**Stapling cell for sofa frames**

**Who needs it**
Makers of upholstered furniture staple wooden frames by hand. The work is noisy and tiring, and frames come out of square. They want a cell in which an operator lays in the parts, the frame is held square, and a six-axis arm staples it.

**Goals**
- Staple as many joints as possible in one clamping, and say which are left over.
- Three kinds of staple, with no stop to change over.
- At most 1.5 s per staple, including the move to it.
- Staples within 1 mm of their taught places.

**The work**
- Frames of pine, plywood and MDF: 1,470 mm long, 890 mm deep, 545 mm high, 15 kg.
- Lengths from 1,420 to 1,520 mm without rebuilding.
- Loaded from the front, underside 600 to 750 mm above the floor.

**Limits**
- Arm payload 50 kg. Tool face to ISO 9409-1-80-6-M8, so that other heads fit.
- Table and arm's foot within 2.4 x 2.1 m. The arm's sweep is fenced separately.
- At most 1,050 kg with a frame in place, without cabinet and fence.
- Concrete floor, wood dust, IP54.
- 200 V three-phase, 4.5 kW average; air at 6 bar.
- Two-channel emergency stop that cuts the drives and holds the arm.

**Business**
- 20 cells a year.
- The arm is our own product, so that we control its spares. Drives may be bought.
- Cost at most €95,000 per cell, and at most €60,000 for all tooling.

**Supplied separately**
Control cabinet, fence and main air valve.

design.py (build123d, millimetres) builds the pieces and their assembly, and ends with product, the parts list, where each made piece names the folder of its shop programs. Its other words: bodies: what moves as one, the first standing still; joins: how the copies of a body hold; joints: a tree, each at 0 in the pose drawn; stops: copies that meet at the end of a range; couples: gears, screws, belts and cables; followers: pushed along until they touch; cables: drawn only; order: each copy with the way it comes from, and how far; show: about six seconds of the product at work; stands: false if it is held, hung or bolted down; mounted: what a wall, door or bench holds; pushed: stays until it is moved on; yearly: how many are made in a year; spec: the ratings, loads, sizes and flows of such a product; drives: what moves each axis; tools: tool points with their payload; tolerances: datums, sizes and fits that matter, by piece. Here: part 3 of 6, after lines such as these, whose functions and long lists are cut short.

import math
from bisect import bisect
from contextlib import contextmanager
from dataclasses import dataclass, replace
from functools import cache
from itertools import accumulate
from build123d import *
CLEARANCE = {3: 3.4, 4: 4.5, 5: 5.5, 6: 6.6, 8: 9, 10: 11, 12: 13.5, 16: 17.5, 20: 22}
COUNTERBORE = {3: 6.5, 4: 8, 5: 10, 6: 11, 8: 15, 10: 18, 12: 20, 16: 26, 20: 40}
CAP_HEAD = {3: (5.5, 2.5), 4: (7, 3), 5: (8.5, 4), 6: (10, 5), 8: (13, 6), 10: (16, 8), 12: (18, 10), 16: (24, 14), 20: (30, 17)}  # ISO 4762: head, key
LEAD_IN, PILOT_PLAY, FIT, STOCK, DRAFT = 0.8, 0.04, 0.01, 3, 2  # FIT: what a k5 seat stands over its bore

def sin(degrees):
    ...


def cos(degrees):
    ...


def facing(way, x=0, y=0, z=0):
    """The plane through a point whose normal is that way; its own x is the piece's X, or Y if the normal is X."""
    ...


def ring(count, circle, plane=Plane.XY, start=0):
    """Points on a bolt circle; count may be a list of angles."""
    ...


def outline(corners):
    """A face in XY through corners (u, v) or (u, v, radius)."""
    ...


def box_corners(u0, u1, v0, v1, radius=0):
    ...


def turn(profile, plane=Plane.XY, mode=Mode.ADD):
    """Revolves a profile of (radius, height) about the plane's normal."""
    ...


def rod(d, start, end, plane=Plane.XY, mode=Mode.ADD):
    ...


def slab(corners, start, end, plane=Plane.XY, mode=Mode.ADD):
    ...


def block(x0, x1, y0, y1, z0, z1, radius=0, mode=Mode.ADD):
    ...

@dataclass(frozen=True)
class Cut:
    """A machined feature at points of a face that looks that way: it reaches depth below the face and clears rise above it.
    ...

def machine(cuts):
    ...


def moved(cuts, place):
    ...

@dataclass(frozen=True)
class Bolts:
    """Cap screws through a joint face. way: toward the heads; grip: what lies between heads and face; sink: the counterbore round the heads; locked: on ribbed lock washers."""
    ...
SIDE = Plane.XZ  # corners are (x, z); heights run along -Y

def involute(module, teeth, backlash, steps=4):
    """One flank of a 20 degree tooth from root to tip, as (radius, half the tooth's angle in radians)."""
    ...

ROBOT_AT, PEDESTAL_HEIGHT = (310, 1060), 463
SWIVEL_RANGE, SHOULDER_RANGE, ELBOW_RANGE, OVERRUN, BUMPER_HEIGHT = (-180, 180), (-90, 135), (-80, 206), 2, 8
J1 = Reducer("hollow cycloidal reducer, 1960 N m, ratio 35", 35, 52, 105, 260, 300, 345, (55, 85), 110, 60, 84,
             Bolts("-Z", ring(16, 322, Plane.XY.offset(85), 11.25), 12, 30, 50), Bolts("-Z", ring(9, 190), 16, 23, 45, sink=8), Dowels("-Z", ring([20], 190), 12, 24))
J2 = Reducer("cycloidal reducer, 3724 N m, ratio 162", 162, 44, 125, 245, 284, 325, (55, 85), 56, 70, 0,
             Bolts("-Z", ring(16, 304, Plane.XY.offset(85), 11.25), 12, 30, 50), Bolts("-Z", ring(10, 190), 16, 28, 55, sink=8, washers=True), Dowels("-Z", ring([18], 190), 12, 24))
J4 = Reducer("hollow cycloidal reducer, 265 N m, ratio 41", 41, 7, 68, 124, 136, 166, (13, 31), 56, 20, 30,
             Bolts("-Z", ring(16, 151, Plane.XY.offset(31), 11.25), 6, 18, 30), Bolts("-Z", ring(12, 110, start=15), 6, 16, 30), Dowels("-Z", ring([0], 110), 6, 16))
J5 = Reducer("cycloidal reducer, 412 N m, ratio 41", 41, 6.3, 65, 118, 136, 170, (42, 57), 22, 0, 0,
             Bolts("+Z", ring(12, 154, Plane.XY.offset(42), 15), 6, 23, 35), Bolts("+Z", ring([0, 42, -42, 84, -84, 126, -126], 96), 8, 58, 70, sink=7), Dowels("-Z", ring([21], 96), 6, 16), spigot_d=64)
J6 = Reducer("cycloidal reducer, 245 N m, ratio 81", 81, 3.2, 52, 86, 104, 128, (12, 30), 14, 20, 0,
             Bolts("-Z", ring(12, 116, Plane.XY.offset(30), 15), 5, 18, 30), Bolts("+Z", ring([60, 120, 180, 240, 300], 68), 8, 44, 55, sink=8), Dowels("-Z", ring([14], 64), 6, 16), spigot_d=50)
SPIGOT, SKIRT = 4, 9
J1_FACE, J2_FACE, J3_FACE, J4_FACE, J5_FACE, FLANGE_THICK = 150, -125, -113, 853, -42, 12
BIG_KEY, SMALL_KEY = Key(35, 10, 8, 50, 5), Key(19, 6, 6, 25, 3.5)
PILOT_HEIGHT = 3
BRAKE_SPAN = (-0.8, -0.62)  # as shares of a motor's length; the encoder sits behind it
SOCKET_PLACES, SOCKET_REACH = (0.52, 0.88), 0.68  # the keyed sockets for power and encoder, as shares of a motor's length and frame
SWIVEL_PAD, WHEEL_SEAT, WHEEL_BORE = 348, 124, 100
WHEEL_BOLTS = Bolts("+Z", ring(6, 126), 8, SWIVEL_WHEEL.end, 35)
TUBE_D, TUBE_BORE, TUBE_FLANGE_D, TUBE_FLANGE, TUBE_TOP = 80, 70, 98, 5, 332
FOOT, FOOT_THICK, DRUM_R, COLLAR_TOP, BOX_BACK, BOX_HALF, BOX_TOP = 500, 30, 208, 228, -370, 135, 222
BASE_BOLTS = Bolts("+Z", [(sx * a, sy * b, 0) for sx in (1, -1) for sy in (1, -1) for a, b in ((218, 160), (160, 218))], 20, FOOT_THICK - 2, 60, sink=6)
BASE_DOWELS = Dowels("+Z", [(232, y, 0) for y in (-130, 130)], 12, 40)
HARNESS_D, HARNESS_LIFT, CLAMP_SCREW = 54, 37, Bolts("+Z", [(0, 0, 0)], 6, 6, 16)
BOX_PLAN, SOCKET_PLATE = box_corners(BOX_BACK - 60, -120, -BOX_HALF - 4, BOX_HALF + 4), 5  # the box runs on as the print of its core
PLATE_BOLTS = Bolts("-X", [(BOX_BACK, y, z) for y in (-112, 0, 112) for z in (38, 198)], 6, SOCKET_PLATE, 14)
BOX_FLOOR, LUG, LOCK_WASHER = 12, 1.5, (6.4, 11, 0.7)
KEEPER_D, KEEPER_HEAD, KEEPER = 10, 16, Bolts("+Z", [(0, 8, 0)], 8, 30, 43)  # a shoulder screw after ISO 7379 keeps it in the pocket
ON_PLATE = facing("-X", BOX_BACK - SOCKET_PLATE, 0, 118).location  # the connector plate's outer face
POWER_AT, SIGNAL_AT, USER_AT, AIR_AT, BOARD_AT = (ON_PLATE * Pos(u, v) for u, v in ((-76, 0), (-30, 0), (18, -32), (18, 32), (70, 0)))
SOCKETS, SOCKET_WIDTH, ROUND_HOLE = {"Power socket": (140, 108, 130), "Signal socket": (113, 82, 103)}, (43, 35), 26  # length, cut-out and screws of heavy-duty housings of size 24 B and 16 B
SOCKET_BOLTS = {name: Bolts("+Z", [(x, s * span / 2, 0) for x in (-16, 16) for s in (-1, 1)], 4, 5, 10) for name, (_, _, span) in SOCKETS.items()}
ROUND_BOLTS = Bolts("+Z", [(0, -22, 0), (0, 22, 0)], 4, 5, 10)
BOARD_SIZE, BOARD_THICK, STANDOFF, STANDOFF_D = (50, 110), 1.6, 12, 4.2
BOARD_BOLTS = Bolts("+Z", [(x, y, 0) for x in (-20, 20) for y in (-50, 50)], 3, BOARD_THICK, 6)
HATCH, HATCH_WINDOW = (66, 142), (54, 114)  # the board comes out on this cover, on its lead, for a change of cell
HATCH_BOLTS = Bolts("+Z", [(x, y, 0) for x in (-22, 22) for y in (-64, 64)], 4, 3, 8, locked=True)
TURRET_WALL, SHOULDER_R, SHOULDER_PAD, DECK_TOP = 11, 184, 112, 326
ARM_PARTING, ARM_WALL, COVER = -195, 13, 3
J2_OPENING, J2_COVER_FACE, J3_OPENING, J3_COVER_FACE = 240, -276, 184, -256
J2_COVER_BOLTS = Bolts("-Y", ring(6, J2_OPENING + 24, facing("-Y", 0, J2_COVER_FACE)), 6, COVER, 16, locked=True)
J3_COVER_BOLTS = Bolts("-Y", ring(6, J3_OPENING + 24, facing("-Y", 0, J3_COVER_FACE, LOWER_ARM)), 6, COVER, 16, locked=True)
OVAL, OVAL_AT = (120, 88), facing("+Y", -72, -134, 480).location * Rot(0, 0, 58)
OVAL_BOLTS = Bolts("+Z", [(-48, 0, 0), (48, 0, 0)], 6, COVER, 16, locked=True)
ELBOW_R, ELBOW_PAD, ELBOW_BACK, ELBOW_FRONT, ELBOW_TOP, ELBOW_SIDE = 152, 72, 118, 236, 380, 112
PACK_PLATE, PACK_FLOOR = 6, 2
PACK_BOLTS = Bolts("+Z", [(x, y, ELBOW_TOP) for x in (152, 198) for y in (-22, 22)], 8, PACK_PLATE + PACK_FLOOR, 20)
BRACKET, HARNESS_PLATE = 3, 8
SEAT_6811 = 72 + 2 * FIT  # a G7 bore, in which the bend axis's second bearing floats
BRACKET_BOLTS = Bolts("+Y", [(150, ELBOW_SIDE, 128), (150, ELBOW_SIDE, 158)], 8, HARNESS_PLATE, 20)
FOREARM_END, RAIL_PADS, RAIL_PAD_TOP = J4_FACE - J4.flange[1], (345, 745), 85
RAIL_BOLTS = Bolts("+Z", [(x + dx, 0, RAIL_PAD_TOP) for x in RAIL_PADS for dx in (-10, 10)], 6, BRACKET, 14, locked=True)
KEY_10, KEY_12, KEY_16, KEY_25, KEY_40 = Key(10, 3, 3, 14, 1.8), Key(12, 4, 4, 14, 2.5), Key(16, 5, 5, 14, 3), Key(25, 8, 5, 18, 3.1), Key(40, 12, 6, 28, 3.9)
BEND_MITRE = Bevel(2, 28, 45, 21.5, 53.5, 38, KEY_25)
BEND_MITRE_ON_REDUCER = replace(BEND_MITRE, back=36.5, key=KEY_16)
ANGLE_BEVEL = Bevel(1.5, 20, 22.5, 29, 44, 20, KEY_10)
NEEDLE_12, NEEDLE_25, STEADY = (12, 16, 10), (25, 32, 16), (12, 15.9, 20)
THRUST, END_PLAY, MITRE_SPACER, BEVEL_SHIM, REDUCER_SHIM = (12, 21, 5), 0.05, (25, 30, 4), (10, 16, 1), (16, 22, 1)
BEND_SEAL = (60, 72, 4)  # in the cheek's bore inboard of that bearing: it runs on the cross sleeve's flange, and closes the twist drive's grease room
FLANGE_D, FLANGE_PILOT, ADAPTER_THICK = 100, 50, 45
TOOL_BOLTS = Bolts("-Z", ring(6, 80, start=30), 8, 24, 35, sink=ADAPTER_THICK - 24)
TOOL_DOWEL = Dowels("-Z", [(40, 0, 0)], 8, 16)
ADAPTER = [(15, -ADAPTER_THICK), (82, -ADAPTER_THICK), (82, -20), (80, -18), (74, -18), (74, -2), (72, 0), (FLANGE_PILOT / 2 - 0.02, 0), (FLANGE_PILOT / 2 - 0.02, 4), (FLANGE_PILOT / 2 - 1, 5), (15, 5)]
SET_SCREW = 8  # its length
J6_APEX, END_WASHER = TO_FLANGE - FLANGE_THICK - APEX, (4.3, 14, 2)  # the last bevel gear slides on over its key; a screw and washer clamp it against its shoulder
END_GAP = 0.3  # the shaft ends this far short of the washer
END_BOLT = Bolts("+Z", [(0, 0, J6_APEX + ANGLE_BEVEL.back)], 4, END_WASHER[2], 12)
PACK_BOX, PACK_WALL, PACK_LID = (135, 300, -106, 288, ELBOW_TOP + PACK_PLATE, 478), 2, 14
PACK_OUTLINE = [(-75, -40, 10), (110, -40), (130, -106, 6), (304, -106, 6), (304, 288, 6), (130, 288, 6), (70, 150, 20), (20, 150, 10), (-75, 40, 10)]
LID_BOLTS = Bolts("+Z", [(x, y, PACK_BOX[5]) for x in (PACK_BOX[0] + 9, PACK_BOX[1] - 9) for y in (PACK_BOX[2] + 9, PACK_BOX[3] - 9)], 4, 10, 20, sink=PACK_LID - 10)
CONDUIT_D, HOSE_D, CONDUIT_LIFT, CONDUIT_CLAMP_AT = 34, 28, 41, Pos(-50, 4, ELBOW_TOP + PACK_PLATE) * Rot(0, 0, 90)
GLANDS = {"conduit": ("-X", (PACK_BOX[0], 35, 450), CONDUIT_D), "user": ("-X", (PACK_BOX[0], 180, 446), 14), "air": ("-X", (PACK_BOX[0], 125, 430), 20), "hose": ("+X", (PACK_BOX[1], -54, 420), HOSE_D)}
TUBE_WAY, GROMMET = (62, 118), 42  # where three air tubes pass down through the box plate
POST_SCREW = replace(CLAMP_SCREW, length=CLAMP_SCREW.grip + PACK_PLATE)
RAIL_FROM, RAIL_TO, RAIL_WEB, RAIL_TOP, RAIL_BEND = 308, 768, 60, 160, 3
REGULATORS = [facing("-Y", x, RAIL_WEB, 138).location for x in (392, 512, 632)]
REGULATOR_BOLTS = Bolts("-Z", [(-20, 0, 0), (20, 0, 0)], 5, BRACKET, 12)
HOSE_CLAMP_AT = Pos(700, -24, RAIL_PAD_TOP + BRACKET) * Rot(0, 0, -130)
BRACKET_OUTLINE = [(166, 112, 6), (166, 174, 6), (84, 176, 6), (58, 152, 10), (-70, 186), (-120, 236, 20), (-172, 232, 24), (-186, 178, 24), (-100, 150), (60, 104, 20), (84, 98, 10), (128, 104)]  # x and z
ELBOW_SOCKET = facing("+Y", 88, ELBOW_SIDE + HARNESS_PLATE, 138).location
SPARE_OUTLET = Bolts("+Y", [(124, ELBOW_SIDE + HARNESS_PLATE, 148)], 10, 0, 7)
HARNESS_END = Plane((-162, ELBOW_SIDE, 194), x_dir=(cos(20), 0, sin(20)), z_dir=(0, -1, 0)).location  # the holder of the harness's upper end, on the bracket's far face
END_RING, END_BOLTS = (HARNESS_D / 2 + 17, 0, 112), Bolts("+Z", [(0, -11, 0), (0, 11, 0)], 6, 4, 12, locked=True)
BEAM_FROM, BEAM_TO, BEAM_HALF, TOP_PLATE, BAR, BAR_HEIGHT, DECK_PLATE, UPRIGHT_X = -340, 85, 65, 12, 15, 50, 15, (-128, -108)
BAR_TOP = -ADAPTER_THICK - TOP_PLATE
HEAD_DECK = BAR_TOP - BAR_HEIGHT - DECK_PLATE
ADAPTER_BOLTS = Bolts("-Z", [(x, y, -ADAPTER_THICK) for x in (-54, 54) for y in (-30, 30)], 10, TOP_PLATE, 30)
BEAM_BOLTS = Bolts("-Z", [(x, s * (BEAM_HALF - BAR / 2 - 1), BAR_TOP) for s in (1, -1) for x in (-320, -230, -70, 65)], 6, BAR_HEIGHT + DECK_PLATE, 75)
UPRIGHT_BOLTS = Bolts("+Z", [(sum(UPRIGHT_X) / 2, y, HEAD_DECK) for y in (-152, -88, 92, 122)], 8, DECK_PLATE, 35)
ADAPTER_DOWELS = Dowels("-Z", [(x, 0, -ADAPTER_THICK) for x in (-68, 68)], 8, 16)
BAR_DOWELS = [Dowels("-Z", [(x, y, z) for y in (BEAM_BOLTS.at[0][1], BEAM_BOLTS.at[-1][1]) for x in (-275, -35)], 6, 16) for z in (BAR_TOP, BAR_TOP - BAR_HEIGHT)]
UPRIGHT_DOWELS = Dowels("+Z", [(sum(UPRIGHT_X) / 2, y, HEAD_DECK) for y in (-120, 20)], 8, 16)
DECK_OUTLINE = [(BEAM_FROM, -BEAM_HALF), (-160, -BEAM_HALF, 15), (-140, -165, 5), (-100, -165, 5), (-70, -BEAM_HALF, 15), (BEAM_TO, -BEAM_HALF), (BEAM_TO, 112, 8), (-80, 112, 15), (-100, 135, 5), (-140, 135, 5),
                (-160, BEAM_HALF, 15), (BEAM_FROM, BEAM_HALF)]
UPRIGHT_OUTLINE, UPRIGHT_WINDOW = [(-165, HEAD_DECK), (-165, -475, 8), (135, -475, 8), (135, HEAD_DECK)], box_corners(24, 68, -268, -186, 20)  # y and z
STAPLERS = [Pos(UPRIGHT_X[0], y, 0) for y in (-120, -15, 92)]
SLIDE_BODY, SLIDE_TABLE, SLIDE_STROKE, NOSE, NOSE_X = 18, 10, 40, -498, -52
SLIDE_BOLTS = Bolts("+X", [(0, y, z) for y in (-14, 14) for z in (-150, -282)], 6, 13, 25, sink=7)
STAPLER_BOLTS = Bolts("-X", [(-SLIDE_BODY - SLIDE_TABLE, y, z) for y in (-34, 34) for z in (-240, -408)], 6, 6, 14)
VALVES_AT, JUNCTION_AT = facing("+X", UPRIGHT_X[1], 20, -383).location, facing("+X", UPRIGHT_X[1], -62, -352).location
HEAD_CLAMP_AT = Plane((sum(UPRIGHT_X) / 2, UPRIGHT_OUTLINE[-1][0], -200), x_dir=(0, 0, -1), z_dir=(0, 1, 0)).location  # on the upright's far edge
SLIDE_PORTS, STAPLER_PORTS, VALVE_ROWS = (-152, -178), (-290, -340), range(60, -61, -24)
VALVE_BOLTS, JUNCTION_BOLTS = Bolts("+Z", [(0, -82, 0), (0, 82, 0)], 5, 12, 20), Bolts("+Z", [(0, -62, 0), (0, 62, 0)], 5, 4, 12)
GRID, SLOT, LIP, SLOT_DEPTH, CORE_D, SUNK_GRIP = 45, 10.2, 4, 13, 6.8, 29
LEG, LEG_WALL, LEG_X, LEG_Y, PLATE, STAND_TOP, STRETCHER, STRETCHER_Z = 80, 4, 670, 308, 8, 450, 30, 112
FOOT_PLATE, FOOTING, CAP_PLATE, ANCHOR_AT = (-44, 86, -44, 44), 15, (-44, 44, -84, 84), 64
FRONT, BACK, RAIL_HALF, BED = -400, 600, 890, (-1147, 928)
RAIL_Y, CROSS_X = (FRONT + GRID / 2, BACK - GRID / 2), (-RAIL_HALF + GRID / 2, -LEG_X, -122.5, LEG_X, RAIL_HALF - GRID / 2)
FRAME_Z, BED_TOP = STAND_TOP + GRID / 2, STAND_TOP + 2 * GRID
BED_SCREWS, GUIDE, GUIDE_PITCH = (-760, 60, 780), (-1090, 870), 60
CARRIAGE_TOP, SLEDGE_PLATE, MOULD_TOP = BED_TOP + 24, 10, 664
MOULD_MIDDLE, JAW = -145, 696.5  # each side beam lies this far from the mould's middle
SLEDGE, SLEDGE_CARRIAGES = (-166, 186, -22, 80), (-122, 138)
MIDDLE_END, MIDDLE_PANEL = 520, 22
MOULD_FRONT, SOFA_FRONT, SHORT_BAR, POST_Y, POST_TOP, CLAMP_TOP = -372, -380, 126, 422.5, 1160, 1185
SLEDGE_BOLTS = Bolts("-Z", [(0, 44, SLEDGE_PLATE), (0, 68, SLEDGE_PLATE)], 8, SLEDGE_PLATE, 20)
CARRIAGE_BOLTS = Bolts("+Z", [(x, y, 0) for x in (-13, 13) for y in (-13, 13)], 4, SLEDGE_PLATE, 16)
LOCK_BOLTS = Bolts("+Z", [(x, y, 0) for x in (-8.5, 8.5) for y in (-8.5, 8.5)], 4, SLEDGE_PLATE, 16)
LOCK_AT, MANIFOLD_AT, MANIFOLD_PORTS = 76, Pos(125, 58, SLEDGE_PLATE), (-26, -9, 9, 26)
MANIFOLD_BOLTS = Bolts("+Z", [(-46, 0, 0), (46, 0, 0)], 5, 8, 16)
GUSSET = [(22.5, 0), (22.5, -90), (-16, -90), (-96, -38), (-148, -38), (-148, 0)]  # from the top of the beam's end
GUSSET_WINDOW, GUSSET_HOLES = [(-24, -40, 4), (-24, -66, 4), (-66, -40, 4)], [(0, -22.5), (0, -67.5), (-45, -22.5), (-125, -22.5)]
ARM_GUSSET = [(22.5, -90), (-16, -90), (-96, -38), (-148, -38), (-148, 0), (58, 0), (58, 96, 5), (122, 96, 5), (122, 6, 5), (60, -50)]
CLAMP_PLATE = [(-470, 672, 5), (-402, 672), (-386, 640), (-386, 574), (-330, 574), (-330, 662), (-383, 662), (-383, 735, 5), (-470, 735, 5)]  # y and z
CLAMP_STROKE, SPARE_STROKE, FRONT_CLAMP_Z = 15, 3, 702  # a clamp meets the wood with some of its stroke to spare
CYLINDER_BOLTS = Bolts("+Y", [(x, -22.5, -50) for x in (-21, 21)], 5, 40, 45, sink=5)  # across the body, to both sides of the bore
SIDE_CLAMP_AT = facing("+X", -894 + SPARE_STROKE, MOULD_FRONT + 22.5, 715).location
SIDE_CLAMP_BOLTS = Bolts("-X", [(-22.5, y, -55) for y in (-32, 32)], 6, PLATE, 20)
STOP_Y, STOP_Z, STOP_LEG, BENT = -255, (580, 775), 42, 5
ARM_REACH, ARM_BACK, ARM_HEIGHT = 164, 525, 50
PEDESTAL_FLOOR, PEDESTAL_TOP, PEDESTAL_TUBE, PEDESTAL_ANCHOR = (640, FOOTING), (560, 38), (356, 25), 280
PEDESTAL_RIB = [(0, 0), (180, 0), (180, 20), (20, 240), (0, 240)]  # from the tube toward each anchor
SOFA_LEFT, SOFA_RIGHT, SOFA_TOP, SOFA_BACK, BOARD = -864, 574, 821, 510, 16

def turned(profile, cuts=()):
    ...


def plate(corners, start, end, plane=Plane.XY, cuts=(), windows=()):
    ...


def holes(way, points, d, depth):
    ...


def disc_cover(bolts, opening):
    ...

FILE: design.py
def make_shoulder_cover():
    return disc_cover(J2_COVER_BOLTS, J2_OPENING)


def make_elbow_cover():
    return disc_cover(J3_COVER_BOLTS, J3_OPENING)


def make_oval_cover():
    return plate(box_corners(-OVAL[0] / 2, OVAL[0] / 2, -OVAL[1] / 2, OVAL[1] / 2, OVAL[1] / 2), 0, COVER, cuts=OVAL_BOLTS.cleared())


CONNECTOR_CUTS = [
    *PLATE_BOLTS.cleared(),
    *(cut.moved(at) for name, at in zip(SOCKETS, (POWER_AT, SIGNAL_AT))
      for cut in (Cut("slot", "+Z", [(0, 0, 0)], (SOCKET_WIDTH[1], SOCKETS[name][1], 3), SOCKET_PLATE), *SOCKET_BOLTS[name].tapped(through=SOCKET_PLATE))),
    *(cut.moved(at) for at in (USER_AT, AIR_AT) for cut in (holes("+Z", [(0, 0, 0)], ROUND_HOLE, SOCKET_PLATE), *ROUND_BOLTS.tapped(through=SOCKET_PLATE))),
    *moved([Cut("slot", "+Z", [(0, 0, 0)], (*HATCH_WINDOW, 3), SOCKET_PLATE), *HATCH_BOLTS.tapped(through=SOCKET_PLATE)], BOARD_AT),
]


def make_connector_plate():
    return plate(box_corners(-124, 124, -92, 92, 8), -SOCKET_PLATE, 0, Plane(ON_PLATE), CONNECTOR_CUTS)


HATCH_CUTS = [*HATCH_BOLTS.cleared(), Cut("drill", "-Z", BOARD_BOLTS.at, STANDOFF_D, HATCH_BOLTS.grip, through=True)]  # the latter for self-clinching standoffs


def make_battery_cover():
    width, length = HATCH
    return plate(box_corners(-width / 2, width / 2, -length / 2, length / 2, 5), 0, HATCH_BOLTS.grip, cuts=HATCH_CUTS)


def make_battery_board():
    width, length = BOARD_SIZE
    return plate(box_corners(-width / 2, width / 2, -length / 2, length / 2), 0, BOARD_THICK,
                 cuts=[holes("+Z", BOARD_BOLTS.heads(), 3.2, BOARD_THICK), holes("+Z", [(19, 23.25, BOARD_THICK), (7, -23.25, BOARD_THICK)], 2.65, BOARD_THICK)])  # the smaller two take the cell holder's pegs


# ================================================================ Bought units of the arm


@cache
def make_reducer_case(unit):
    inner, body, flange, (low, high) = unit.carrier_d / 2 + 0.03, (unit.body_d - PILOT_PLAY) / 2, unit.flange_d / 2, unit.flange
    start, race = min(10, low - 5), unit.length / 2
    with BuildPart() as piece:
        turn([(inner, start), (body - 1, start), (body, start + 1), (body, low), (flange, low), (flange, high), (body, high), (body, unit.length - 1), (body - 1, unit.length), (inner, unit.length),
              (inner, race + 8.05), (inner + 3, race + 8.05), (inner + 3, race - 8.05), (inner, race - 8.05)])
        if unit is J6:  # a skirt round the tool flange, with a flute for each screw
            turn(box_corners(FLANGE_D / 2 + 1, flange - 3, -SKIRT, low))
            machine([Cut("spot", "-Z", unit.case_bolts.heads(), COUNTERBORE[unit.case_bolts.size], rise=low + SKIRT)])
        machine(unit.case_bolts.cleared())
    return piece.part


def carrier_cuts(unit):
    return [*(unit.carrier_bolts.cleared() if unit.carrier_bolts.way == "+Z" else unit.carrier_bolts.tapped()), unit.dowels.first()]


def input_collar(unit):
    """Where the input is located in the carrier."""
    return unit.input_from + 12, unit.input_from + 20


@cache
def make_reducer_carrier(unit):
    race, (low, high) = unit.length / 2, input_collar(unit)
    with BuildPart() as piece:
        rod(unit.carrier_d - PILOT_PLAY, 0, unit.length)
        rod(unit.carrier_d + 5.9, race - 8, race + 8)
        if unit.spigot_d:
            rod(unit.spigot_d - PILOT_PLAY, -SPIGOT, 0)
        if unit.bore:
            rod(unit.bore, 0, unit.length, mode=Mode.SUBTRACT)
        rod(unit.input_d + 0.08, *((-SPIGOT, 41) if unit is J5 else (unit.input_from - 1, unit.length)), mode=Mode.SUBTRACT)
        rod(unit.input_d + 7, low - 0.05, high + 0.05, mode=Mode.SUBTRACT)
        machine(carrier_cuts(unit))
    return piece.part


INPUT_TAPS = {J1: moved(WHEEL_BOLTS.tapped(through=17), Pos(0, 0, WHEEL_SEAT)), J6: END_BOLT.tapped()}


@cache
def make_reducer_input(unit):
    with BuildPart() as piece:
        rod(unit.input_d + 6, *input_collar(unit))
        if unit is J1:
            rod(unit.input_d, unit.input_from, WHEEL_SEAT)
            rod(150, WHEEL_SEAT - 17, WHEEL_SEAT)
            rod(WHEEL_BORE - PILOT_PLAY, WHEEL_SEAT, WHEEL_SEAT + 6)
            rod(unit.bore, 0, WHEEL_SEAT + 6, mode=Mode.SUBTRACT)
        elif unit is J4:
            rod(unit.input_d, unit.input_from, unit.length)
            rod(KEY_40.d + 0.05, 0, unit.length, mode=Mode.SUBTRACT)
            KEY_40.keyway(0, unit.length)
        elif unit is J5:
            rod(unit.input_d, J5_FACE + BEND_MITRE_ON_REDUCER.back + REDUCER_SHIM[2], 40)
            rod(KEY_16.d + FIT, J5_FACE + BEND_MITRE.toe, 0)
            machine([KEY_16.seat(J5_FACE + BEND_MITRE_ON_REDUCER.key_at())])
        elif unit is J6:
            rod(unit.input_d, unit.input_from, J6_APEX + ANGLE_BEVEL.toe - BEVEL_SHIM[2])
            rod(KEY_10.d - 3 * FIT, unit.length, J6_APEX + ANGLE_BEVEL.back - END_GAP)
            machine([KEY_10.seat(J6_APEX + ANGLE_BEVEL.key_at())])
        else:
            end = (SHOULDER_PAD - J2_FACE if unit is J2 else ELBOW_PAD - J3_FACE) - 14
            rod(unit.input_d, unit.input_from, end)
            rod(BIG_KEY.d + 0.04, end - 68, end, mode=Mode.SUBTRACT)
            BIG_KEY.keyway(end - 68, end)
        machine(INPUT_TAPS.get(unit, []))
    return piece.part

def rotor_discs(motor):
    """Diameter, from and to of the magnet stack, the brake disc and the code disc."""
    return [(d * motor.frame, low * motor.length, high * motor.length) for d, low, high in ((0.5, -0.55, -0.15), (0.6, -0.73, -0.7), (0.3, -0.89, -0.88))]


def motor_waist(motor):
    return motor.circle / 2 - CAP_HEAD[motor.screw[0]][0] / 2 - 2


def motor_room(motor):
    """Leaves room for the rotor."""
    rod(motor.key.d + 0.08, -0.92 * motor.length, PILOT_HEIGHT, mode=Mode.SUBTRACT)
    for k, (d, low, high) in enumerate(rotor_discs(motor)):
        rod(d + 1, low - (0.3 if k else 0.05), high + (0.3 if k else 0.05), mode=Mode.SUBTRACT)


def motor_socket(motor, which):
    rod((0.24, 0.16)[which] * motor.frame, 0.3 * motor.frame, SOCKET_REACH * motor.frame, facing("+Y", z=-SOCKET_PLACES[which] * motor.length))


@cache
def make_motor_stator(motor):
    half = motor.frame / 2
    corner = motor_waist(motor) * math.sqrt(2) - (half - 1)
    octagon = [(x, y, 3) for x, y in ((half - 1, -corner), (half - 1, corner), (corner, half - 1), (-corner, half - 1), (1 - half, corner), (1 - half, -corner), (-corner, 1 - half), (corner, 1 - half))]
    with BuildPart() as piece:
        block(-half, half, -half, half, -motor.flange, 0, motor.frame / 12)
        rod(motor.pilot_d - PILOT_PLAY, 0, PILOT_HEIGHT)
        slab(octagon, BRAKE_SPAN[1] * motor.length, -motor.flange)
        motor_socket(motor, 0)
        motor_room(motor)
        machine(motor.bolts().cleared())
    return piece.part


@cache
def make_motor_brake(motor):
    with BuildPart() as piece:
        rod(2 * motor_waist(motor) - 4, *(share * motor.length for share in BRAKE_SPAN))
        motor_room(motor)
    return piece.part


@cache
def make_motor_encoder(motor):
    half, length, r, top = motor.frame / 2, motor.length, motor_waist(motor) - 2, BRAKE_SPAN[0] * motor.length
    with BuildPart() as piece:
        turn([(0, top), (r, top), (r, -0.82 * length, 3), (0.8 * half, -0.84 * length), (0.78 * half, -0.95 * length, 4), (0.4 * half, -0.96 * length), (0.36 * half, -length, 2), (0, -length)])
        motor_socket(motor, 1)
        motor_room(motor)
    return piece.part


@cache
def make_motor_rotor(motor):
    with BuildPart() as piece:
        rod(motor.key.d - 2 * FIT, -0.9 * motor.length, motor.shaft)
        for disc in rotor_discs(motor):
            rod(*disc)
        motor.key.stand(motor.key_at)
    return piece.part


@cache
def make_bevel(bevel):
    """Teeth run toward the apex; their form is that of the spur gear on the back cone."""
    pitch_r = bevel.module * bevel.teeth / 2
    slant, spur_teeth = pitch_r / sin(bevel.cone), bevel.teeth / cos(bevel.cone)
    flank = [(math.radians(bevel.cone) + math.atan((r - pitch_r / cos(bevel.cone)) / slant), a / cos(bevel.cone)) for r, a in involute(bevel.module, spur_teeth, 0.16, 3)]

    def teeth_at(z):
        tooth = [(tilt, -a) for tilt, a in flank] + flank[::-1]
        return Wire.make_polygon([(z * math.tan(tilt) * math.cos(a + k * math.tau / bevel.teeth), z * math.tan(tilt) * math.sin(a + k * math.tau / bevel.teeth), z) for k in range(bevel.teeth) for tilt, a in tooth])

    def on_back_cone(height):
        return pitch_r + height * cos(bevel.cone), slant * cos(bevel.cone) - height * sin(bevel.cone)

    rim, heel, hub = on_back_cone(1.5 * bevel.module), on_back_cone(-1.8 * bevel.module), bevel.hub_d / 2
    with BuildPart() as piece:
        add(Solid.make_loft([teeth_at(bevel.toe), teeth_at(bevel.back)], ruled=True))
        turn([(0, bevel.toe), (rim[0], bevel.toe), rim, heel, (hub, heel[1]), (hub, bevel.back), (0, bevel.back)], mode=Mode.INTERSECT)
        rod(bevel.key.d - FIT * (2 if bevel.key in (KEY_12, KEY_25) else 1), 0, bevel.back, mode=Mode.SUBTRACT)  # tighter on the h6 shafting
        bevel.key.keyway(0, bevel.back)
    return piece.part


@cache
def make_key(key):
    with BuildPart() as piece:
        key.stand(0)
    return piece.part


@cache
def make_ring(bore, outside, width):
    return turned(box_corners(bore / 2, outside / 2, 0, width))


@cache
def make_washer(shaft_d, outside, thick):
    return make_ring(shaft_d + 0.1, outside, thick)


@cache
def make_needle_bearing(shaft_d, outside, width):
    return make_ring(shaft_d + 0.06, outside + 4 * FIT, width)


def make_bend_seal():
    shaft_d, _, width = BEND_SEAL
    return make_ring(shaft_d, SEAT_6811 + 4 * FIT, width)


def make_steady_bush():
    bore, outside, width = STEADY
    r, root = outside / 2, outside / 2 - 0.5
    ribs = [point for z in (2, 8, 14) for point in ((root, z), (r, z + 1), (r, z + 3), (root, z + 4))]
    return turned([(bore / 2 + 0.04, 0), (root, 0), *ribs, (root, width), (bore / 2 + 0.04, width)])


@cache
def make_bearing_ring(bore, outside, width, inner):
    split, play, track = (bore + 0.32 * (outside - bore)) / 2, 0 if inner else 0.04, 0.06 * (outside - bore)
    r, low, high = (bore if inner else outside) / 2, 0.35 * width + play, 0.65 * width - play
    return turned([(r, width), (r, 0), (split + play, 0), (split + play, low), (split + play - track, low), (split + play - track, high), (split + play, high), (split + play, width)])


@cache
def make_cap_screw(size, length):
    head, key = CAP_HEAD[size]
    with BuildPart() as piece:
        turn([(0, -length), (size / 2 - 0.4, -length), (size / 2, 0.4 - length), (size / 2, 0), (head / 2, 0), (head / 2, 0.9 * size), (head / 2 - 0.1 * size, size), (0, size)])
        slab([(p.X, p.Y) for p in ring(6, key / cos(30))], 0.45 * size, size, mode=Mode.SUBTRACT)
    return piece.part


def make_nut_m6():
    return plate([(p.X, p.Y) for p in ring(6, 10 / cos(30))], 0, 5.2, cuts=[holes("+Z", [(0, 0, 5.2)], 6, 5.2)])


@cache
def make_set_screw(size):
    with BuildPart() as piece:
        turn([(0, -SET_SCREW), (0.38 * size, -SET_SCREW), (size / 2, 0.12 * size - SET_SCREW), (size / 2, 0), (0, 0)])
        slab([(p.X, p.Y) for p in ring(6, size / 2 / cos(30))], -3, 0, mode=Mode.SUBTRACT)
    return piece.part


@cache
def make_grease_plug():
    with BuildPart() as piece:
        turn([(0, -10), (5, -10), (5, 0), (7.5, 0), (7.5, 3), (0, 3)])
        slab([(p.X, p.Y) for p in ring(6, 5 / cos(30))], -2, 3, mode=Mode.SUBTRACT)
    return piece.part


def make_bumper():
    return turned([(0, -10), (4, -10), (4, 0), (20, 0), (19, BUMPER_HEIGHT, 2), (0, BUMPER_HEIGHT)])


def make_shoulder_screw():
    tip, top = KEEPER.grip - KEEPER.length, KEEPER.grip + 7
    with BuildPart() as piece:
        turn([(0, tip), (KEEPER.size / 2, tip), (KEEPER.size / 2, 0), (KEEPER_D / 2, 0), (KEEPER_D / 2, KEEPER.grip), (KEEPER_HEAD / 2, KEEPER.grip), (KEEPER_HEAD / 2, top), (0, top)])
        slab([(p.X, p.Y) for p in ring(6, 5 / cos(30))], top - 4, top, mode=Mode.SUBTRACT)
    return piece.part


@cache
def make_dowel(d, length):
    return turned([(0, 0), (0.4 * d, 0), (d / 2, 0.1 * d), (d / 2, length - 0.1 * d), (0.4 * d, length), (0, length)])


@cache
def make_circlip(clip):
    """Its eyes are left off"""
    r = clip.groove_d / 2
    with BuildPart() as piece:
        turn(box_corners(*((r - clip.wide, r) if clip.groove_d > clip.d else (r, r + clip.wide)), 0, clip.thick))
        block(-clip.d, 0, -clip.d / 12, clip.d / 12, 0, clip.thick, mode=Mode.SUBTRACT)
    return piece.part


def make_harness_bush():
    r = TUBE_BORE / 2
    return turned([(r - 3, -14, 1), (r + 0.05, -14), (r + 0.05, 0), (r + 5, 0), (r + 5, 7, 1), (r - 3, 7, 6.5)])


def make_earth_lug():
    with BuildPart() as piece:
        rod(12, 0, LUG)
        block(-3, 3, -14, 0, 0, LUG)
        rod(6, 14, 24, facing("-Y", z=3))
        block(-3, 3, -16, -12, 0, 3)
        rod(6.4, 0, LUG, mode=Mode.SUBTRACT)
    return piece.part


@cache
def make_spring_pin():
    return turned([(3, 0), (5.02, 0), (5.02, 14), (4.3, 16), (3, 16)])


@cache
def make_standoff():
    return make_ring(3, STANDOFF_D, STANDOFF)


@cache
def make_cable_socket(name):
    (width, inner_width), (length, inner_length, _) = SOCKET_WIDTH, SOCKETS[name]
    with BuildPart() as piece:
        block(-width / 2, width / 2, -length / 2, length / 2, 0, 5, 5)
        block(-width / 2, width / 2, -inner_length / 2 - 2, inner_length / 2 + 2, 5, 28, 5)
        block(1 - inner_width / 2, inner_width / 2 - 1, 1 - inner_length / 2, inner_length / 2 - 1, -22, 0, 3)
        block(-16, 16, 2 - inner_length / 2, inner_length / 2 - 2, 12, 28, 3, Mode.SUBTRACT)
        block(-3, 3, inner_length / 2 - 7, inner_length / 2 - 1, 12, 28)  # the key
        machine(SOCKET_BOLTS[name].cleared())
    return piece.part


@cache
def make_round_socket(bore=20):
    with BuildPart() as piece:
        block(-16, 16, -28, 28, 0, 5, 12)
        turn([(0, -14), (ROUND_HOLE / 2 - 0.5, -14), (ROUND_HOLE / 2 - 0.5, 5), (15, 5), (15, 26, 2), (bore / 2, 26), (bore / 2, 12), (0, 12)])
        machine(ROUND_BOLTS.cleared())
    return piece.part


@cache
def make_conduit_clamp(d, lift=0):
    """The foot is screwed down at the origin; the conduit runs along Y beside it."""
    centre = facing("+Y", d / 2 + 14, 0, d / 2 + 6 + lift)
    with BuildPart() as piece:
        block(-12, d / 2 + 22, -12, 12, 0, 6, 2)
        block(d / 2 + 6, d / 2 + 22, -12, 12, 0, 6 + lift)
        rod(d + 10, -12, 12, centre)
        rod(d + 1, -12, 12, centre, Mode.SUBTRACT)
        machine(CLAMP_SCREW.cleared())
    return piece.part


def make_conduit_end():
    """An angle whose foot is screwed down at the origin; the conduit ends in its ring, along Z."""
    x, _, z = END_RING
    back = x - HARNESS_D / 2 - 3
    with BuildPart() as piece:
        block(-9, back, -20, 20, 0, END_BOLTS.grip)
        block(back - END_BOLTS.grip, back, -20, 20, 0, z + 12)
        rod(HARNESS_D + 10, z - 12, z + 12, facing("+Z", x))
        rod(HARNESS_D + 1, z - 12, z + 12, facing("+Z", x), Mode.SUBTRACT)
        machine(END_BOLTS.cleared())
    return piece.part


def make_outlet_cap():
    with BuildPart() as piece:
        turn([(0, -SPARE_OUTLET.length), (5, -SPARE_OUTLET.length), (5, 0), (13, 0), (13, 20, 3), (0, 20)])
        for point in ring(10, 28):
            rod(4, 4, 20, facing("+Z", *point), Mode.SUBTRACT)
    return piece.part


# ================================================================ The forearm package

PACK_CUTS = [holes("+Z", [(x, y, z + PACK_PLATE) for x, y, z in PACK_BOLTS.at], CLEARANCE[8], PACK_PLATE), holes("+Z", [(*TUBE_WAY, PACK_BOX[4])], GROMMET, PACK_PLATE),
             *moved(POST_SCREW.tapped(through=PACK_PLATE), CONDUIT_CLAMP_AT)]


def make_box_plate():
    return plate(PACK_OUTLINE, ELBOW_TOP, ELBOW_TOP + PACK_PLATE, cuts=PACK_CUTS)


def make_grommet():
    r = GROMMET / 2
    return turned([(r - 4, -2), (r, -2), (r + 1.5, 0), (r, 0), (r, PACK_PLATE), (r + 4, PACK_PLATE), (r + 4, PACK_PLATE + 3, 1), (r - 4, PACK_PLATE + 3)])


def make_valve_box():
    x0, x1, y0, y1, z0, z1 = PACK_BOX
    with BuildPart() as piece:
        block(x0, x1, y0, y1, z0, z1, 5)
        block(x0 + PACK_WALL, x1 - PACK_WALL, y0 + PACK_WALL, y1 - PACK_WALL, z0 + PACK_FLOOR, z1, 3, Mode.SUBTRACT)
        for x, y, _ in LID_BOLTS.at:
            block(x - 8, x + 8, y - 8, y + 8, z1 - 25, z1, 3)
        block(x0 + 50, x1 - 40, 70, 250, z0 + PACK_FLOOR, z0 + 60, 3)  # fieldbus module, terminals and air distributor
        for way, point, bore in GLANDS.values():
            rod(bore + 10, 0, 22, facing(way, *point))
            rod(bore + 1, -PACK_WALL, 22, facing(way, *point), Mode.SUBTRACT)
        machine([*PACK_BOLTS.cleared(), *LID_BOLTS.tapped()])
    return piece.part


def make_valve_box_lid():
    x0, x1, y0, y1, _, z1 = PACK_BOX
    with BuildPart() as piece:
        block(x0 - 1, x1 + 1, y0 - 1, y1 + 1, z1, z1 + PACK_LID, 6)
        fillet(piece.edges().group_by(Axis.Z)[-1], 3)
        block(x0 + 20, x1 - 20, y0 + PACK_WALL, y1 - PACK_WALL, z1, z1 + PACK_LID - PACK_WALL, 3, Mode.SUBTRACT)
        machine(LID_BOLTS.cleared())
    return piece.part


def angle_section(first, second, thick, radius):
    """An L whose outer corner is the origin; its legs run along +u and +v."""
    return [(0, 0, radius + thick), (first, 0), (first, thick), (thick, thick, radius), (thick, second), (0, second)]


RAIL_CORNER = Plane((0, RAIL_WEB + BRACKET, RAIL_PAD_TOP), x_dir=(0, -1, 0), z_dir=(-1, 0, 0))
RAIL_LEGS = (104, RAIL_TOP - RAIL_PAD_TOP)
RAIL_CUTS = [*RAIL_BOLTS.cleared(), *(cut.moved(at) for at in REGULATORS for cut in REGULATOR_BOLTS.cleared()), holes("+Z", [HOSE_CLAMP_AT.position], CLEARANCE[6], BRACKET)]


def make_regulator_rail():
    return plate(angle_section(*RAIL_LEGS, BRACKET, RAIL_BEND), -RAIL_TO, -RAIL_FROM, RAIL_CORNER, RAIL_CUTS)


@cache
def make_regulator():
    with BuildPart() as piece:
        block(-28, 28, -38, 38, 0, 52, 6)
        turn([(0, 38), (23, 38), (21, 58), (14, 62), (14, 66), (18, 66), (17, 116, 4), (0, 116)], facing("+Y", z=26))
        turn(box_corners(0, 26, 40, 47), facing("+Y", z=26))  # the ring nut
        for point in ring(12, 38, facing("+Y", z=26)):  # the knob's flutes
            rod(5, 78, 116, facing("+Y", *point), Mode.SUBTRACT)
        rod(16, -42, 42, facing("+X", 0, 22, 26))  # push-in fittings
        machine(REGULATOR_BOLTS.tapped())
    return piece.part


HARNESS_BRACKET_CUTS = [*BRACKET_BOLTS.cleared(), *moved([holes("+Z", [(0, 0, 0)], ROUND_HOLE, HARNESS_PLATE), *ROUND_BOLTS.tapped(through=HARNESS_PLATE)], ELBOW_SOCKET),
                        *moved(END_BOLTS.tapped(through=HARNESS_PLATE), HARNESS_END), *SPARE_OUTLET.tapped(through=HARNESS_PLATE)]


def make_harness_bracket():
    return plate(BRACKET_OUTLINE, -ELBOW_SIDE - HARNESS_PLATE, -ELBOW_SIDE, SIDE, HARNESS_BRACKET_CUTS)


# ================================================================ The stapling head

def key_ways(z, thick):
    """Holes through which a key reaches the screws in the tool flange."""
    return holes("+Z", [(p.X, p.Y, z + thick) for p in TOOL_BOLTS.at], COUNTERBORE[TOOL_BOLTS.size], thick)


ADAPTER_CUTS = [*TOOL_BOLTS.cleared(), *ADAPTER_BOLTS.tapped(), ADAPTER_DOWELS.first(), *TOOL_DOWEL.slotted()]
ADAPTER_HOLES = [Cut("drill", p, [p + Vector(0, 0, -10)], 5, 10) for p in ring([-75, -60], 148)]
TOP_PLATE_CUTS = [*ADAPTER_BOLTS.cleared(), *BEAM_BOLTS.tapped(through=TOP_PLATE), key_ways(BAR_TOP, TOP_PLATE), ADAPTER_DOWELS.second(through=TOP_PLATE), BAR_DOWELS[0].first(through=TOP_PLATE)]
BAR_PINS = [replace(dowels, at=[(x, 0, z - BAR_TOP) for x, y, z in dowels.at if y > 0]) for dowels in BAR_DOWELS]
BAR_CUTS = [holes("+Z", [(x, 0, 0) for x, y, _ in BEAM_BOLTS.at if y > 0], CLEARANCE[6], BAR_HEIGHT), holes("-Y", [(x, -BAR / 2, -32) for x in (-20, 5, 30, 52)], 6, BAR), BAR_PINS[0].second(), BAR_PINS[1].first()]
DECK_CUTS = [holes("-Z", BEAM_BOLTS.heads(), CLEARANCE[6], DECK_PLATE), *UPRIGHT_BOLTS.cleared(), key_ways(HEAD_DECK, DECK_PLATE), BAR_DOWELS[1].second(through=DECK_PLATE), UPRIGHT_DOWELS.second(through=DECK_PLATE)]
UPRIGHT_EDGE = Cut("slot", "+X", [(UPRIGHT_X[1], -15, HEAD_DECK + 12)], (330, 24, 9), UPRIGHT_X[1] - UPRIGHT_X[0])  # the edge that it hangs by is milled square
UPRIGHT_CUTS = [*UPRIGHT_BOLTS.tapped(), UPRIGHT_DOWELS.first(), *(cut.moved(at) for at in STAPLERS for cut in SLIDE_BOLTS.cleared()),
                *moved(VALVE_BOLTS.tapped(), VALVES_AT), *moved(JUNCTION_BOLTS.tapped(), JUNCTION_AT), *moved(CLAMP_SCREW.tapped(), HEAD_CLAMP_AT)]


def make_head_adapter():
    return turned(ADAPTER, ADAPTER_CUTS + ADAPTER_HOLES)


def make_head_top_plate():
    return plate(box_corners(BEAM_FROM, BEAM_TO, -BEAM_HALF, BEAM_HALF, 3), BAR_TOP, -ADAPTER_THICK, cuts=TOP_PLATE_CUTS)


@cache
def make_head_bar():
    return plate(box_corners(BEAM_FROM, BEAM_TO, -BAR / 2, BAR / 2), -BAR_HEIGHT, 0, cuts=BAR_CUTS)


def make_head_deck():
    return plate(DECK_OUTLINE, HEAD_DECK, HEAD_DECK + DECK_PLATE, cuts=DECK_CUTS)


def upright_blank(cuts=()):
    return plate([(y, z + (z == HEAD_DECK), *radius) for y, z, *radius in UPRIGHT_OUTLINE], *UPRIGHT_X, Plane.YZ, cuts, [UPRIGHT_WINDOW])


def make_head_upright():
    return upright_blank([UPRIGHT_EDGE, *UPRIGHT_CUTS])


@cache
def make_slide_body():
    with BuildPart() as piece:
        block(-SLIDE_BODY + 0.1, 0, -30, 30, -400, -134)
        block(-76, 0, -36, 36, -196, -134, 4)  # the cylinder's head, which ends the upward stroke
        for z in SLIDE_PORTS:  # fittings on the far side, blanking screws on the near one
            rod(14, -39, 46, facing("+Y", -46, 0, z))
        block(-SLIDE_BODY, -8, -6.05, 6.05, -390, -196, mode=Mode.SUBTRACT)
        block(-13.05, -7.95, -9.05, 9.05, -390, -196, mode=Mode.SUBTRACT)
        machine(SLIDE_BOLTS.tapped())
    return piece.part


@cache
def make_slide_table():
    with BuildPart() as piece:
        block(-SLIDE_BODY - SLIDE_TABLE, -SLIDE_BODY, -42, 42, -420, -196)
        block(-SLIDE_BODY, -8.05, -6, 6, -390 + SLIDE_STROKE, -196)
        block(-13, -8.05, -9, 9, -390 + SLIDE_STROKE, -196)
        machine(STAPLER_BOLTS.tapped(through=SLIDE_TABLE))
    return piece.part


STAPLE_STRIP, MAGAZINE_SENSOR = (-305, NOSE_X - 12, -468, -430), (-215, -12, -403)  # the former in x and z


@cache
def make_stapler():
    back, (x0, x1, z0, z1) = -SLIDE_BODY - SLIDE_TABLE, STAPLE_STRIP
    with BuildPart() as piece:
        block(back - 6, back, -42, 42, -418, -230)
        block(-106, back - 6, -37, 37, -394, -254, 6)
        slab(box_corners(-98, back - 14, -388, -260, 4), 37, 39, SIDE)  # side cover, with its screws and two vents
        for x in (-91, back - 21):
            for z in (-381, -267):
                rod(7, 39, 41, facing("-Y", x, 0, z))
        for z in (-300, -360):
            slab(box_corners(-73, -67, z - 12, z + 12, 3), 36, 39, SIDE, Mode.SUBTRACT)
        turn([(0, -254), (25, -254), (25, -214, 6), (9, -210), (9, -200), (0, -200)], facing("+Z", -68))  # cap with the head valve
        for z in STAPLER_PORTS:  # fittings for the trigger and the supply
            rod(12, 106, 114, facing("-X", z=z))
        slab([(back - 6, -394), (back - 6, -480), (NOSE_X + 5, NOSE), (NOSE_X - 5, NOSE), (NOSE_X - 12, -488), (NOSE_X - 12, -394)], -11, 11, SIDE)  # nose
        slab([(NOSE_X - 12, -398), (-400, -398), (-480, -404), (-480, -440), (x0 - 30, -444), (x0 - 30, -452), (-480, -452), (-480, -484), (-400, -490), (NOSE_X - 12, -490)], -9, 9, SIDE)  # magazine
        slab(box_corners(x0, x1, z0, z1), -7, 7, SIDE, Mode.SUBTRACT)
        slab(box_corners(x0, x1, z0 + 3, z1 - 3), -9, 9, SIDE, Mode.SUBTRACT)
        slab(box_corners(x0 - 26, x0, z0 + 4, z1 - 4, 3), -13, 13, SIDE)  # pusher
        slab(box_corners(MAGAZINE_SENSOR[0] - 24, MAGAZINE_SENSOR[0], -408, -399, 2), 9, 15, SIDE)  # the sensor that tells when the staples run out
        for x in range(-390, -80, 60):
            for z in (-412, -480):
                rod(7, -11, 11, facing("+Y", x, 0, z))
        machine(STAPLER_BOLTS.cleared())
    return piece.part


@cache
def make_staple_strip():
    return plate(box_corners(*STAPLE_STRIP), -7, 7, SIDE)


def make_head_valves():
    with BuildPart() as piece:
        block(-27, 27, -92, 92, 0, 12, 3)
        for k, y in enumerate(VALVE_ROWS):
            block(-25, 25, y - 10, y + 10, 12, 42, 2)
            for x in (-10, 10) if k < len(STAPLERS) else (10,):
                rod(10, 42, 52, facing("+Z", x, y))
        machine(VALVE_BOLTS.cleared())
    return piece.part


def seam(width, height, radius, plane=Plane.XY):
    """The line where a box and its lid meet."""
    half_w, half_h = width / 2, height / 2
    band = outline(box_corners(-half_w - 1, half_w + 1, -half_h - 1, half_h + 1)) - outline(box_corners(0.6 - half_w, half_w - 0.6, 0.6 - half_h, half_h - 0.6, radius - 0.6))
    extrude(plane * band, 0.8, dir=plane.z_dir, mode=Mode.SUBTRACT)


def lid_screws(width, height, plane):
    """The sunk heads of a lid's four screws, so far apart."""
    for u, v, _ in box_corners(-width / 2, width / 2, -height / 2, height / 2):
        head = Plane(plane.from_local_coords((u, v)), x_dir=plane.x_dir, z_dir=plane.z_dir)
        turn([(3.5, 0), (3.5, -3), (2.8, -3), (2.8, -1), (0, -1), (0, 0)], head, Mode.SUBTRACT)
        slab(box_corners(-2.5, 2.5, -0.5, 0.5), -2, 0, head, Mode.SUBTRACT)


def eared_box(width, height, depth, bolts, radius=4, lid=0):
    """A closed box on z = 0 with an ear for each screw, and on top a lid of that depth."""
    with BuildPart() as piece:
        block(-width / 2, width / 2, -height / 2, height / 2, 0, depth, radius)
        fillet(piece.edges().group_by(Axis.Z)[-1], radius / 2)
        if lid:
            seam(width, height, radius, Plane.XY.offset(depth - lid))
            lid_screws(width - 16, height - 16, Plane.XY.offset(depth))
        for x, y, _ in bolts.at:
            block(min(x - 8, -8), max(x + 8, 8), min(y - 8, -8), max(y + 8, 8), 0, bolts.grip, 3)
        machine(bolts.cleared())
    return piece.part


def make_junction_box():
    return eared_box(62, 106, 44, JUNCTION_BOLTS, lid=12)


# ================================================================ The table

def profile_section(wide=1, high=1):
    """The outline and the voids of a slotted profile of so many cells, about its middle."""
    half_w, half_h = wide * GRID / 2, high * GRID / 2
    slot = [(-SLOT / 2, 0), (-SLOT / 2, LIP), (-10, LIP), (-10, 7), (-5.5, SLOT_DEPTH), (5.5, SLOT_DEPTH), (10, 7), (10, LIP), (SLOT / 2, LIP), (SLOT / 2, 0)]
    across, up = ([GRID * (k + 0.5 - n / 2) for k in range(n)] for n in (wide, high))
    corners = []
    for angle, cells, reach, half in ((0, across, half_h, half_w), (90, up, half_w, half_h), (180, across, half_h, half_w), (270, up, half_w, half_h)):
        side = [(-half + 2, -reach), *((c + u, v - reach) for c in cells for u, v in slot), (half - 2, -reach)]
        corners += [(round(u * cos(angle) - v * sin(angle), 3), round(u * sin(angle) + v * cos(angle), 3)) for u, v in side]
    voids = [[(sx * (half_w - a), sy * (half_h - b)) for a, b in ((3, 3), (9.5, 3), (9.5, 9.5), (3, 9.5))] for sx in (1, -1) for sy in (1, -1)]
    if wide * high > 1:
        voids.append([(u, v) if high > 1 else (v, u) for u, v, _ in box_corners(-19, 19, -9.5, 9.5)])
    return corners, voids, [(u, v) for u in across for v in up]


def sunk(way, points, length=40):
    """Screws that lie sunk in a profile; points are on its far face."""
    return Bolts(way, points, 8, SUNK_GRIP, length, sink=GRID - SUNK_GRIP)


def end_taps(length, cores, ends):
    return [Cut("tap", way, [(u, v, z) for u, v in cores], 8, 24) for way, z in (("-Z", 0), ("+Z", length)) if way in ends]


ONE_CORE, TWO_HIGH, TWO_WIDE = [(0, 0)], [(0, -GRID / 2), (0, GRID / 2)], [(-GRID / 2, 0), (GRID / 2, 0)]
INNER_WIDTH, BEAM_LENGTH, MIDDLE_LENGTH = BACK - FRONT - 2 * GRID, BACK - MOULD_FRONT, MIDDLE_END - MOULD_FRONT
POST_FOOT, MIDDLE_POST_TOP = CARRIAGE_TOP + SLEDGE_PLATE, 1110
BED_HOLES = Cut("drill", "-X", [(SLOT_DEPTH - GRID / 2, 0, x - BED[0]) for x in (*range(-1130, -780, 87), *range(-610, -480, 43))], 8, GRID / 2 - SLOT_DEPTH)  # from the front slot into the core
PROFILES = {  # cells wide, cells high, length along z, cuts
    "long rail": (1, 1, 2 * RAIL_HALF, sunk("+X", [(-GRID / 2, 0, RAIL_HALF + x) for x in CROSS_X]).cleared()),
    "cross rail": (1, 1, INNER_WIDTH, end_taps(INNER_WIDTH, ONE_CORE, ("-Z", "+Z"))),
    "guide bed": (1, 1, BED[1] - BED[0], [*sunk("+Y", [(0, -GRID / 2, x - BED[0]) for x in BED_SCREWS]).cleared(), BED_HOLES]),
    "side beam": (1, 2, BEAM_LENGTH, end_taps(BEAM_LENGTH, TWO_HIGH, ("-Z",))),
    "middle beam": (2, 1, MIDDLE_LENGTH, end_taps(MIDDLE_LENGTH, TWO_WIDE, ("+Z",))),
    "short bar": (1, 1, SHORT_BAR, end_taps(SHORT_BAR, ONE_CORE, ("-Z",))),
    "side post": (1, 1, POST_TOP - POST_FOOT, sunk("+X", [(-GRID / 2, 0, z) for z in (GRID / 2, 3 * GRID / 2)]).cleared()),
    "middle post": (1, 1, MIDDLE_POST_TOP - POST_FOOT, sunk("+Y", [(0, -GRID / 2, 3 * GRID / 2)]).cleared()),
}


@cache
def profile(name):
    wide, high, length, cuts = PROFILES[name]
    corners, voids, cores = profile_section(wide, high)
    with BuildPart() as piece:
        slab(corners, 0, length)
        for void in voids:
            slab(void, 0, length, mode=Mode.SUBTRACT)
        for u, v in cores:
            rod(CORE_D, 0, length, facing("+Z", u, v), Mode.SUBTRACT)
        machine(cuts)
    return piece.part


def make_long_rail():
    return profile("long rail")


def make_cross_rail():
    return profile("cross rail")


def make_guide_bed():
    return profile("guide bed")


def make_side_beam():
    return profile("side beam")


def make_middle_beam():
    return profile("middle beam")


def make_short_bar():
    return profile("short bar")


def make_side_post():
    return profile("side post")


def make_middle_post():
    return profile("middle post")


TUBES = {  # width, wall, corner radius, length along z
    "leg": (LEG, LEG_WALL, 8, STAND_TOP - PLATE - FOOTING), "long stretcher": (STRETCHER, 2, 4, 2 * LEG_X - LEG), "short stretcher": (STRETCHER, 2, 4, 2 * LEG_Y - LEG),
    "rear beam": (LEG, LEG_WALL, 8, 2 * LEG_X - LEG),
}
LEG_HOLES = [(x, z) for x in (-22, 22) for z in (88, 400)]


def tube_holes(name):
    width, wall, _, length = TUBES[name]
    if name == "leg":
        return [holes(way, [(x, s * width / 2, z) for x, z in LEG_HOLES], 9, wall) for way, s in (("+Y", 1), ("-Y", -1))]
    return [holes("-Y", [(0, -width / 2, length / 2)], 4, wall)]


@cache
def square_tube(name):
    width, wall, radius, length = TUBES[name]
    half = width / 2
    return plate(box_corners(-half, half, -half, half, radius), 0, length, cuts=tube_holes(name), windows=[box_corners(wall - half, half - wall, wall - half, half - wall, radius - wall)])


def make_leg():
    return square_tube("leg")


def make_long_stretcher():
    return square_tube("long stretcher")


def make_short_stretcher():
    return square_tube("short stretcher")


def make_rear_beam():
    return square_tube("rear beam")


CAP_BOLTS = Bolts("-Z", [(0, s * (-RAIL_Y[0] - LEG_Y), PLATE) for s in (-1, 1)], 8, PLATE, 20)


@cache
def make_foot_plate():
    return plate(box_corners(*FOOT_PLATE, 4), 0, FOOTING, cuts=[holes("+Z", [(ANCHOR_AT, 0, FOOTING)], CLEARANCE[12], FOOTING)])


@cache
def make_cap_plate():
    return plate(box_corners(*CAP_PLATE, 4), 0, PLATE, cuts=[*CAP_BOLTS.cleared(), holes("+Z", [(30, 0, PLATE)], 8, PLATE)])


FLOOR_ANCHORS = [(x, y, FOOTING) for x in (-PEDESTAL_ANCHOR, PEDESTAL_ANCHOR) for y in (-PEDESTAL_ANCHOR, PEDESTAL_ANCHOR)]
PEDESTAL_FACE = Cut("face", "+Z", [(0, 0, 0)], (PEDESTAL_TOP[0], FOOT + 13, 0), rise=2)  # milled after welding, like the holes
PEDESTAL_CUTS = [*BASE_BOLTS.tapped(through=PEDESTAL_TOP[1]), BASE_DOWELS.first()]


def make_pedestal_floor():
    width, thick = PEDESTAL_FLOOR
    return plate(box_corners(-width / 2, width / 2, -width / 2, width / 2, 20), 0, thick, cuts=[holes("+Z", FLOOR_ANCHORS, CLEARANCE[20], thick), holes("+Z", [(0, 0, thick)], 240, thick)])


def make_pedestal_tube():
    d, wall = PEDESTAL_TUBE
    return make_ring(d - 2 * wall, d, PEDESTAL_HEIGHT - PEDESTAL_FLOOR[1] - PEDESTAL_TOP[1])


@cache
def make_pedestal_rib():
    return plate(PEDESTAL_RIB, -FOOTING / 2, FOOTING / 2, SIDE)


def pedestal_blank(cuts=()):
    (width, thick), stock = PEDESTAL_TOP, PEDESTAL_FACE.rise
    return plate(box_corners(-width / 2, width / 2, -width / 2, width / 2, 30), -thick, stock, cuts=[holes("+Z", [(0, 0, stock)], 240, thick + stock), *cuts])


def make_pedestal_top():
    return pedestal_blank([PEDESTAL_FACE, *PEDESTAL_CUTS])


SLEDGE_CUTS = [*SLEDGE_BOLTS.cleared(), *(cut.moved(Pos(x, 0, 0)) for x in SLEDGE_CARRIAGES for cut in CARRIAGE_BOLTS.cleared()),
               *moved(LOCK_BOLTS.cleared(), Pos(LOCK_AT, 0)), *moved(MANIFOLD_BOLTS.tapped(through=SLEDGE_PLATE), MANIFOLD_AT)]


@cache
def make_sledge_plate():
    return plate(box_corners(*SLEDGE, 5), 0, SLEDGE_PLATE, cuts=SLEDGE_CUTS)


def gusset_holes(extra=()):
    return [holes("+Z", [(u, v, PLATE) for u, v in GUSSET_HOLES], CLEARANCE[8], PLATE), *extra]


def make_gusset():
    return plate(GUSSET, 0, PLATE, cuts=gusset_holes(), windows=[GUSSET_WINDOW])


def make_clamp_gusset():
    left_beam = MOULD_MIDDLE - JAW
    screws = [(left_beam - p.X, p.Z - MOULD_TOP, PLATE) for p in SIDE_CLAMP_BOLTS.moved(SIDE_CLAMP_AT).at]
    return plate(ARM_GUSSET, 0, PLATE, cuts=gusset_holes([holes("+Z", screws, CLEARANCE[6], PLATE)]), windows=[GUSSET_WINDOW])


FRONT_CYLINDER = Plane((-22.5, SOFA_FRONT + SPARE_STROKE, FRONT_CLAMP_Z), x_dir=(0, 0, -1), z_dir=(0, 1, 0)).location  # beside a clamp plate on x = 0
BAR_CORE = (MOULD_FRONT + GRID / 2, MOULD_TOP - GRID / 2)

CLAMP_PIN = (BAR_CORE[0], MOULD_TOP - GRID + LIP / 2)  # it stands in the bar's lower slot and keeps the plate from turning on its screw
CLAMP_PLATE_CUTS = [holes("-X", [(0, *BAR_CORE)], CLEARANCE[8], PLATE), Cut("ream", "-X", [(0, *CLAMP_PIN)], 10, PLATE, through=True), *moved(CYLINDER_BOLTS.tapped(through=PLATE), FRONT_CYLINDER),
                    holes("-X", [(0, y, z) for y in (-455, -402) for z in (FRONT_CLAMP_Z - 15, FRONT_CLAMP_Z + 15)] + [(0, -358, z) for z in (586, 604)], 9, PLATE)]


@cache
def make_clamp_plate():
    return plate(CLAMP_PLATE, 0, PLATE, Plane.YZ, CLAMP_PLATE_CUTS)


MIDDLE_BOLTS = Bolts("+X", [(0, y, z) for y in (-18, 18) for z in (FRAME_Z, MOULD_TOP - GRID / 2)], 8, PLATE, 20)


@cache
def make_middle_bracket():
    return plate(box_corners(-30, 30, STAND_TOP + 6, MOULD_TOP - 4, 5), 0, PLATE, Plane.YZ, MIDDLE_BOLTS.cleared(), [box_corners(-10, 10, 520, 610, 8)])


STRIP_BOLTS = Bolts("-Y", [(0, 0, z) for z in (690, 895, 1085)], 8, BENT, 16)


def make_post_strip():
    return plate(box_corners(-20, 20, 668, 1105, 4), 0, BENT, SIDE, STRIP_BOLTS.cleared())


BACK_STOP = (60, 20)  # its length and height; the front clamps push the frame against it
BACK_STOP_BOLTS = Bolts("+Z", [(0, y, 0) for y in (15, 45)], 8, BACK_STOP[1], 30)


@cache
def make_back_stop():
    return plate(box_corners(-GRID / 2, GRID / 2, 0, BACK_STOP[0], 3), 0, BACK_STOP[1], cuts=BACK_STOP_BOLTS.cleared())


MIDDLE_STOP_BOLTS = Bolts("-Y", [(0, 0, z) for z in (-18, 18)], 8, MIDDLE_END - SOFA_BACK, 20)  # on the middle post, level with the front clamps


def make_middle_stop():
    return plate(box_corners(-36, 20, -32, 32, 3), 0, MIDDLE_STOP_BOLTS.grip, SIDE, MIDDLE_STOP_BOLTS.cleared())


# The left post stands off the frame by a packing. Its clamp presses the left panel onto the slats, and these and the right panel against the right post
POST_BOLTS = sunk("+X", [(-GRID / 2, 0, z) for z in (GRID / 2, 3 * GRID / 2)])
POST_PACKING, REAR_CLAMP_Z = 5, 990
REAR_PLATE_BOLTS = Bolts("+Y", [(0, 0, z) for z in (-42, 42)], 8, PLATE, 20)
REAR_CYLINDER = Plane((GRID / 2 + POST_PACKING + SPARE_STROKE, PLATE + 22.5, 0), x_dir=(0, 0, -1), z_dir=(1, 0, 0)).location
REAR_PLATE_CUTS = [*REAR_PLATE_BOLTS.cleared(), *moved(CYLINDER_BOLTS.tapped(through=PLATE), REAR_CYLINDER)]


def make_post_packing():
    return plate(box_corners(-20, 20, 4, 2 * GRID - 4, 3), 0, POST_PACKING, Plane.YZ, [holes("+X", [(POST_PACKING, y, z) for _, y, z in POST_BOLTS.at], CLEARANCE[8], POST_PACKING)])


def make_rear_clamp_plate():
    return plate(box_corners(-36, 20, -56, 56, 5), -PLATE, 0, SIDE, REAR_PLATE_CUTS)


STOP_BOLTS = Bolts("+X", [(0, 26, MOULD_TOP - z) for z in (GRID / 2, 3 * GRID / 2)], 8, BENT, 16)
STOP_CUTS = [*STOP_BOLTS.cleared(), holes("-Y", [(28, 0, z) for z in (700, 755)], 9, BENT)]


def make_side_stop():
    return plate(angle_section(STOP_LEG, STOP_LEG, BENT, BENT), *STOP_Z, cuts=STOP_CUTS)


# The clamp arm's outer corner is the origin; one leg runs along +X behind the frame, the other along +Y to the post.
ARM_LEGS = (ARM_REACH + BENT, ARM_BACK + BENT - POST_Y + GRID / 2)
ARM_BOLTS = Bolts("-X", [(BENT, ARM_BACK + BENT - POST_Y, z) for z in (-13, 13)], 8, BENT, 16)
ARM_CYLINDER = Pos(134, BENT + 22.5, CLAMP_TOP - POST_TOP + ARM_HEIGHT / 2)
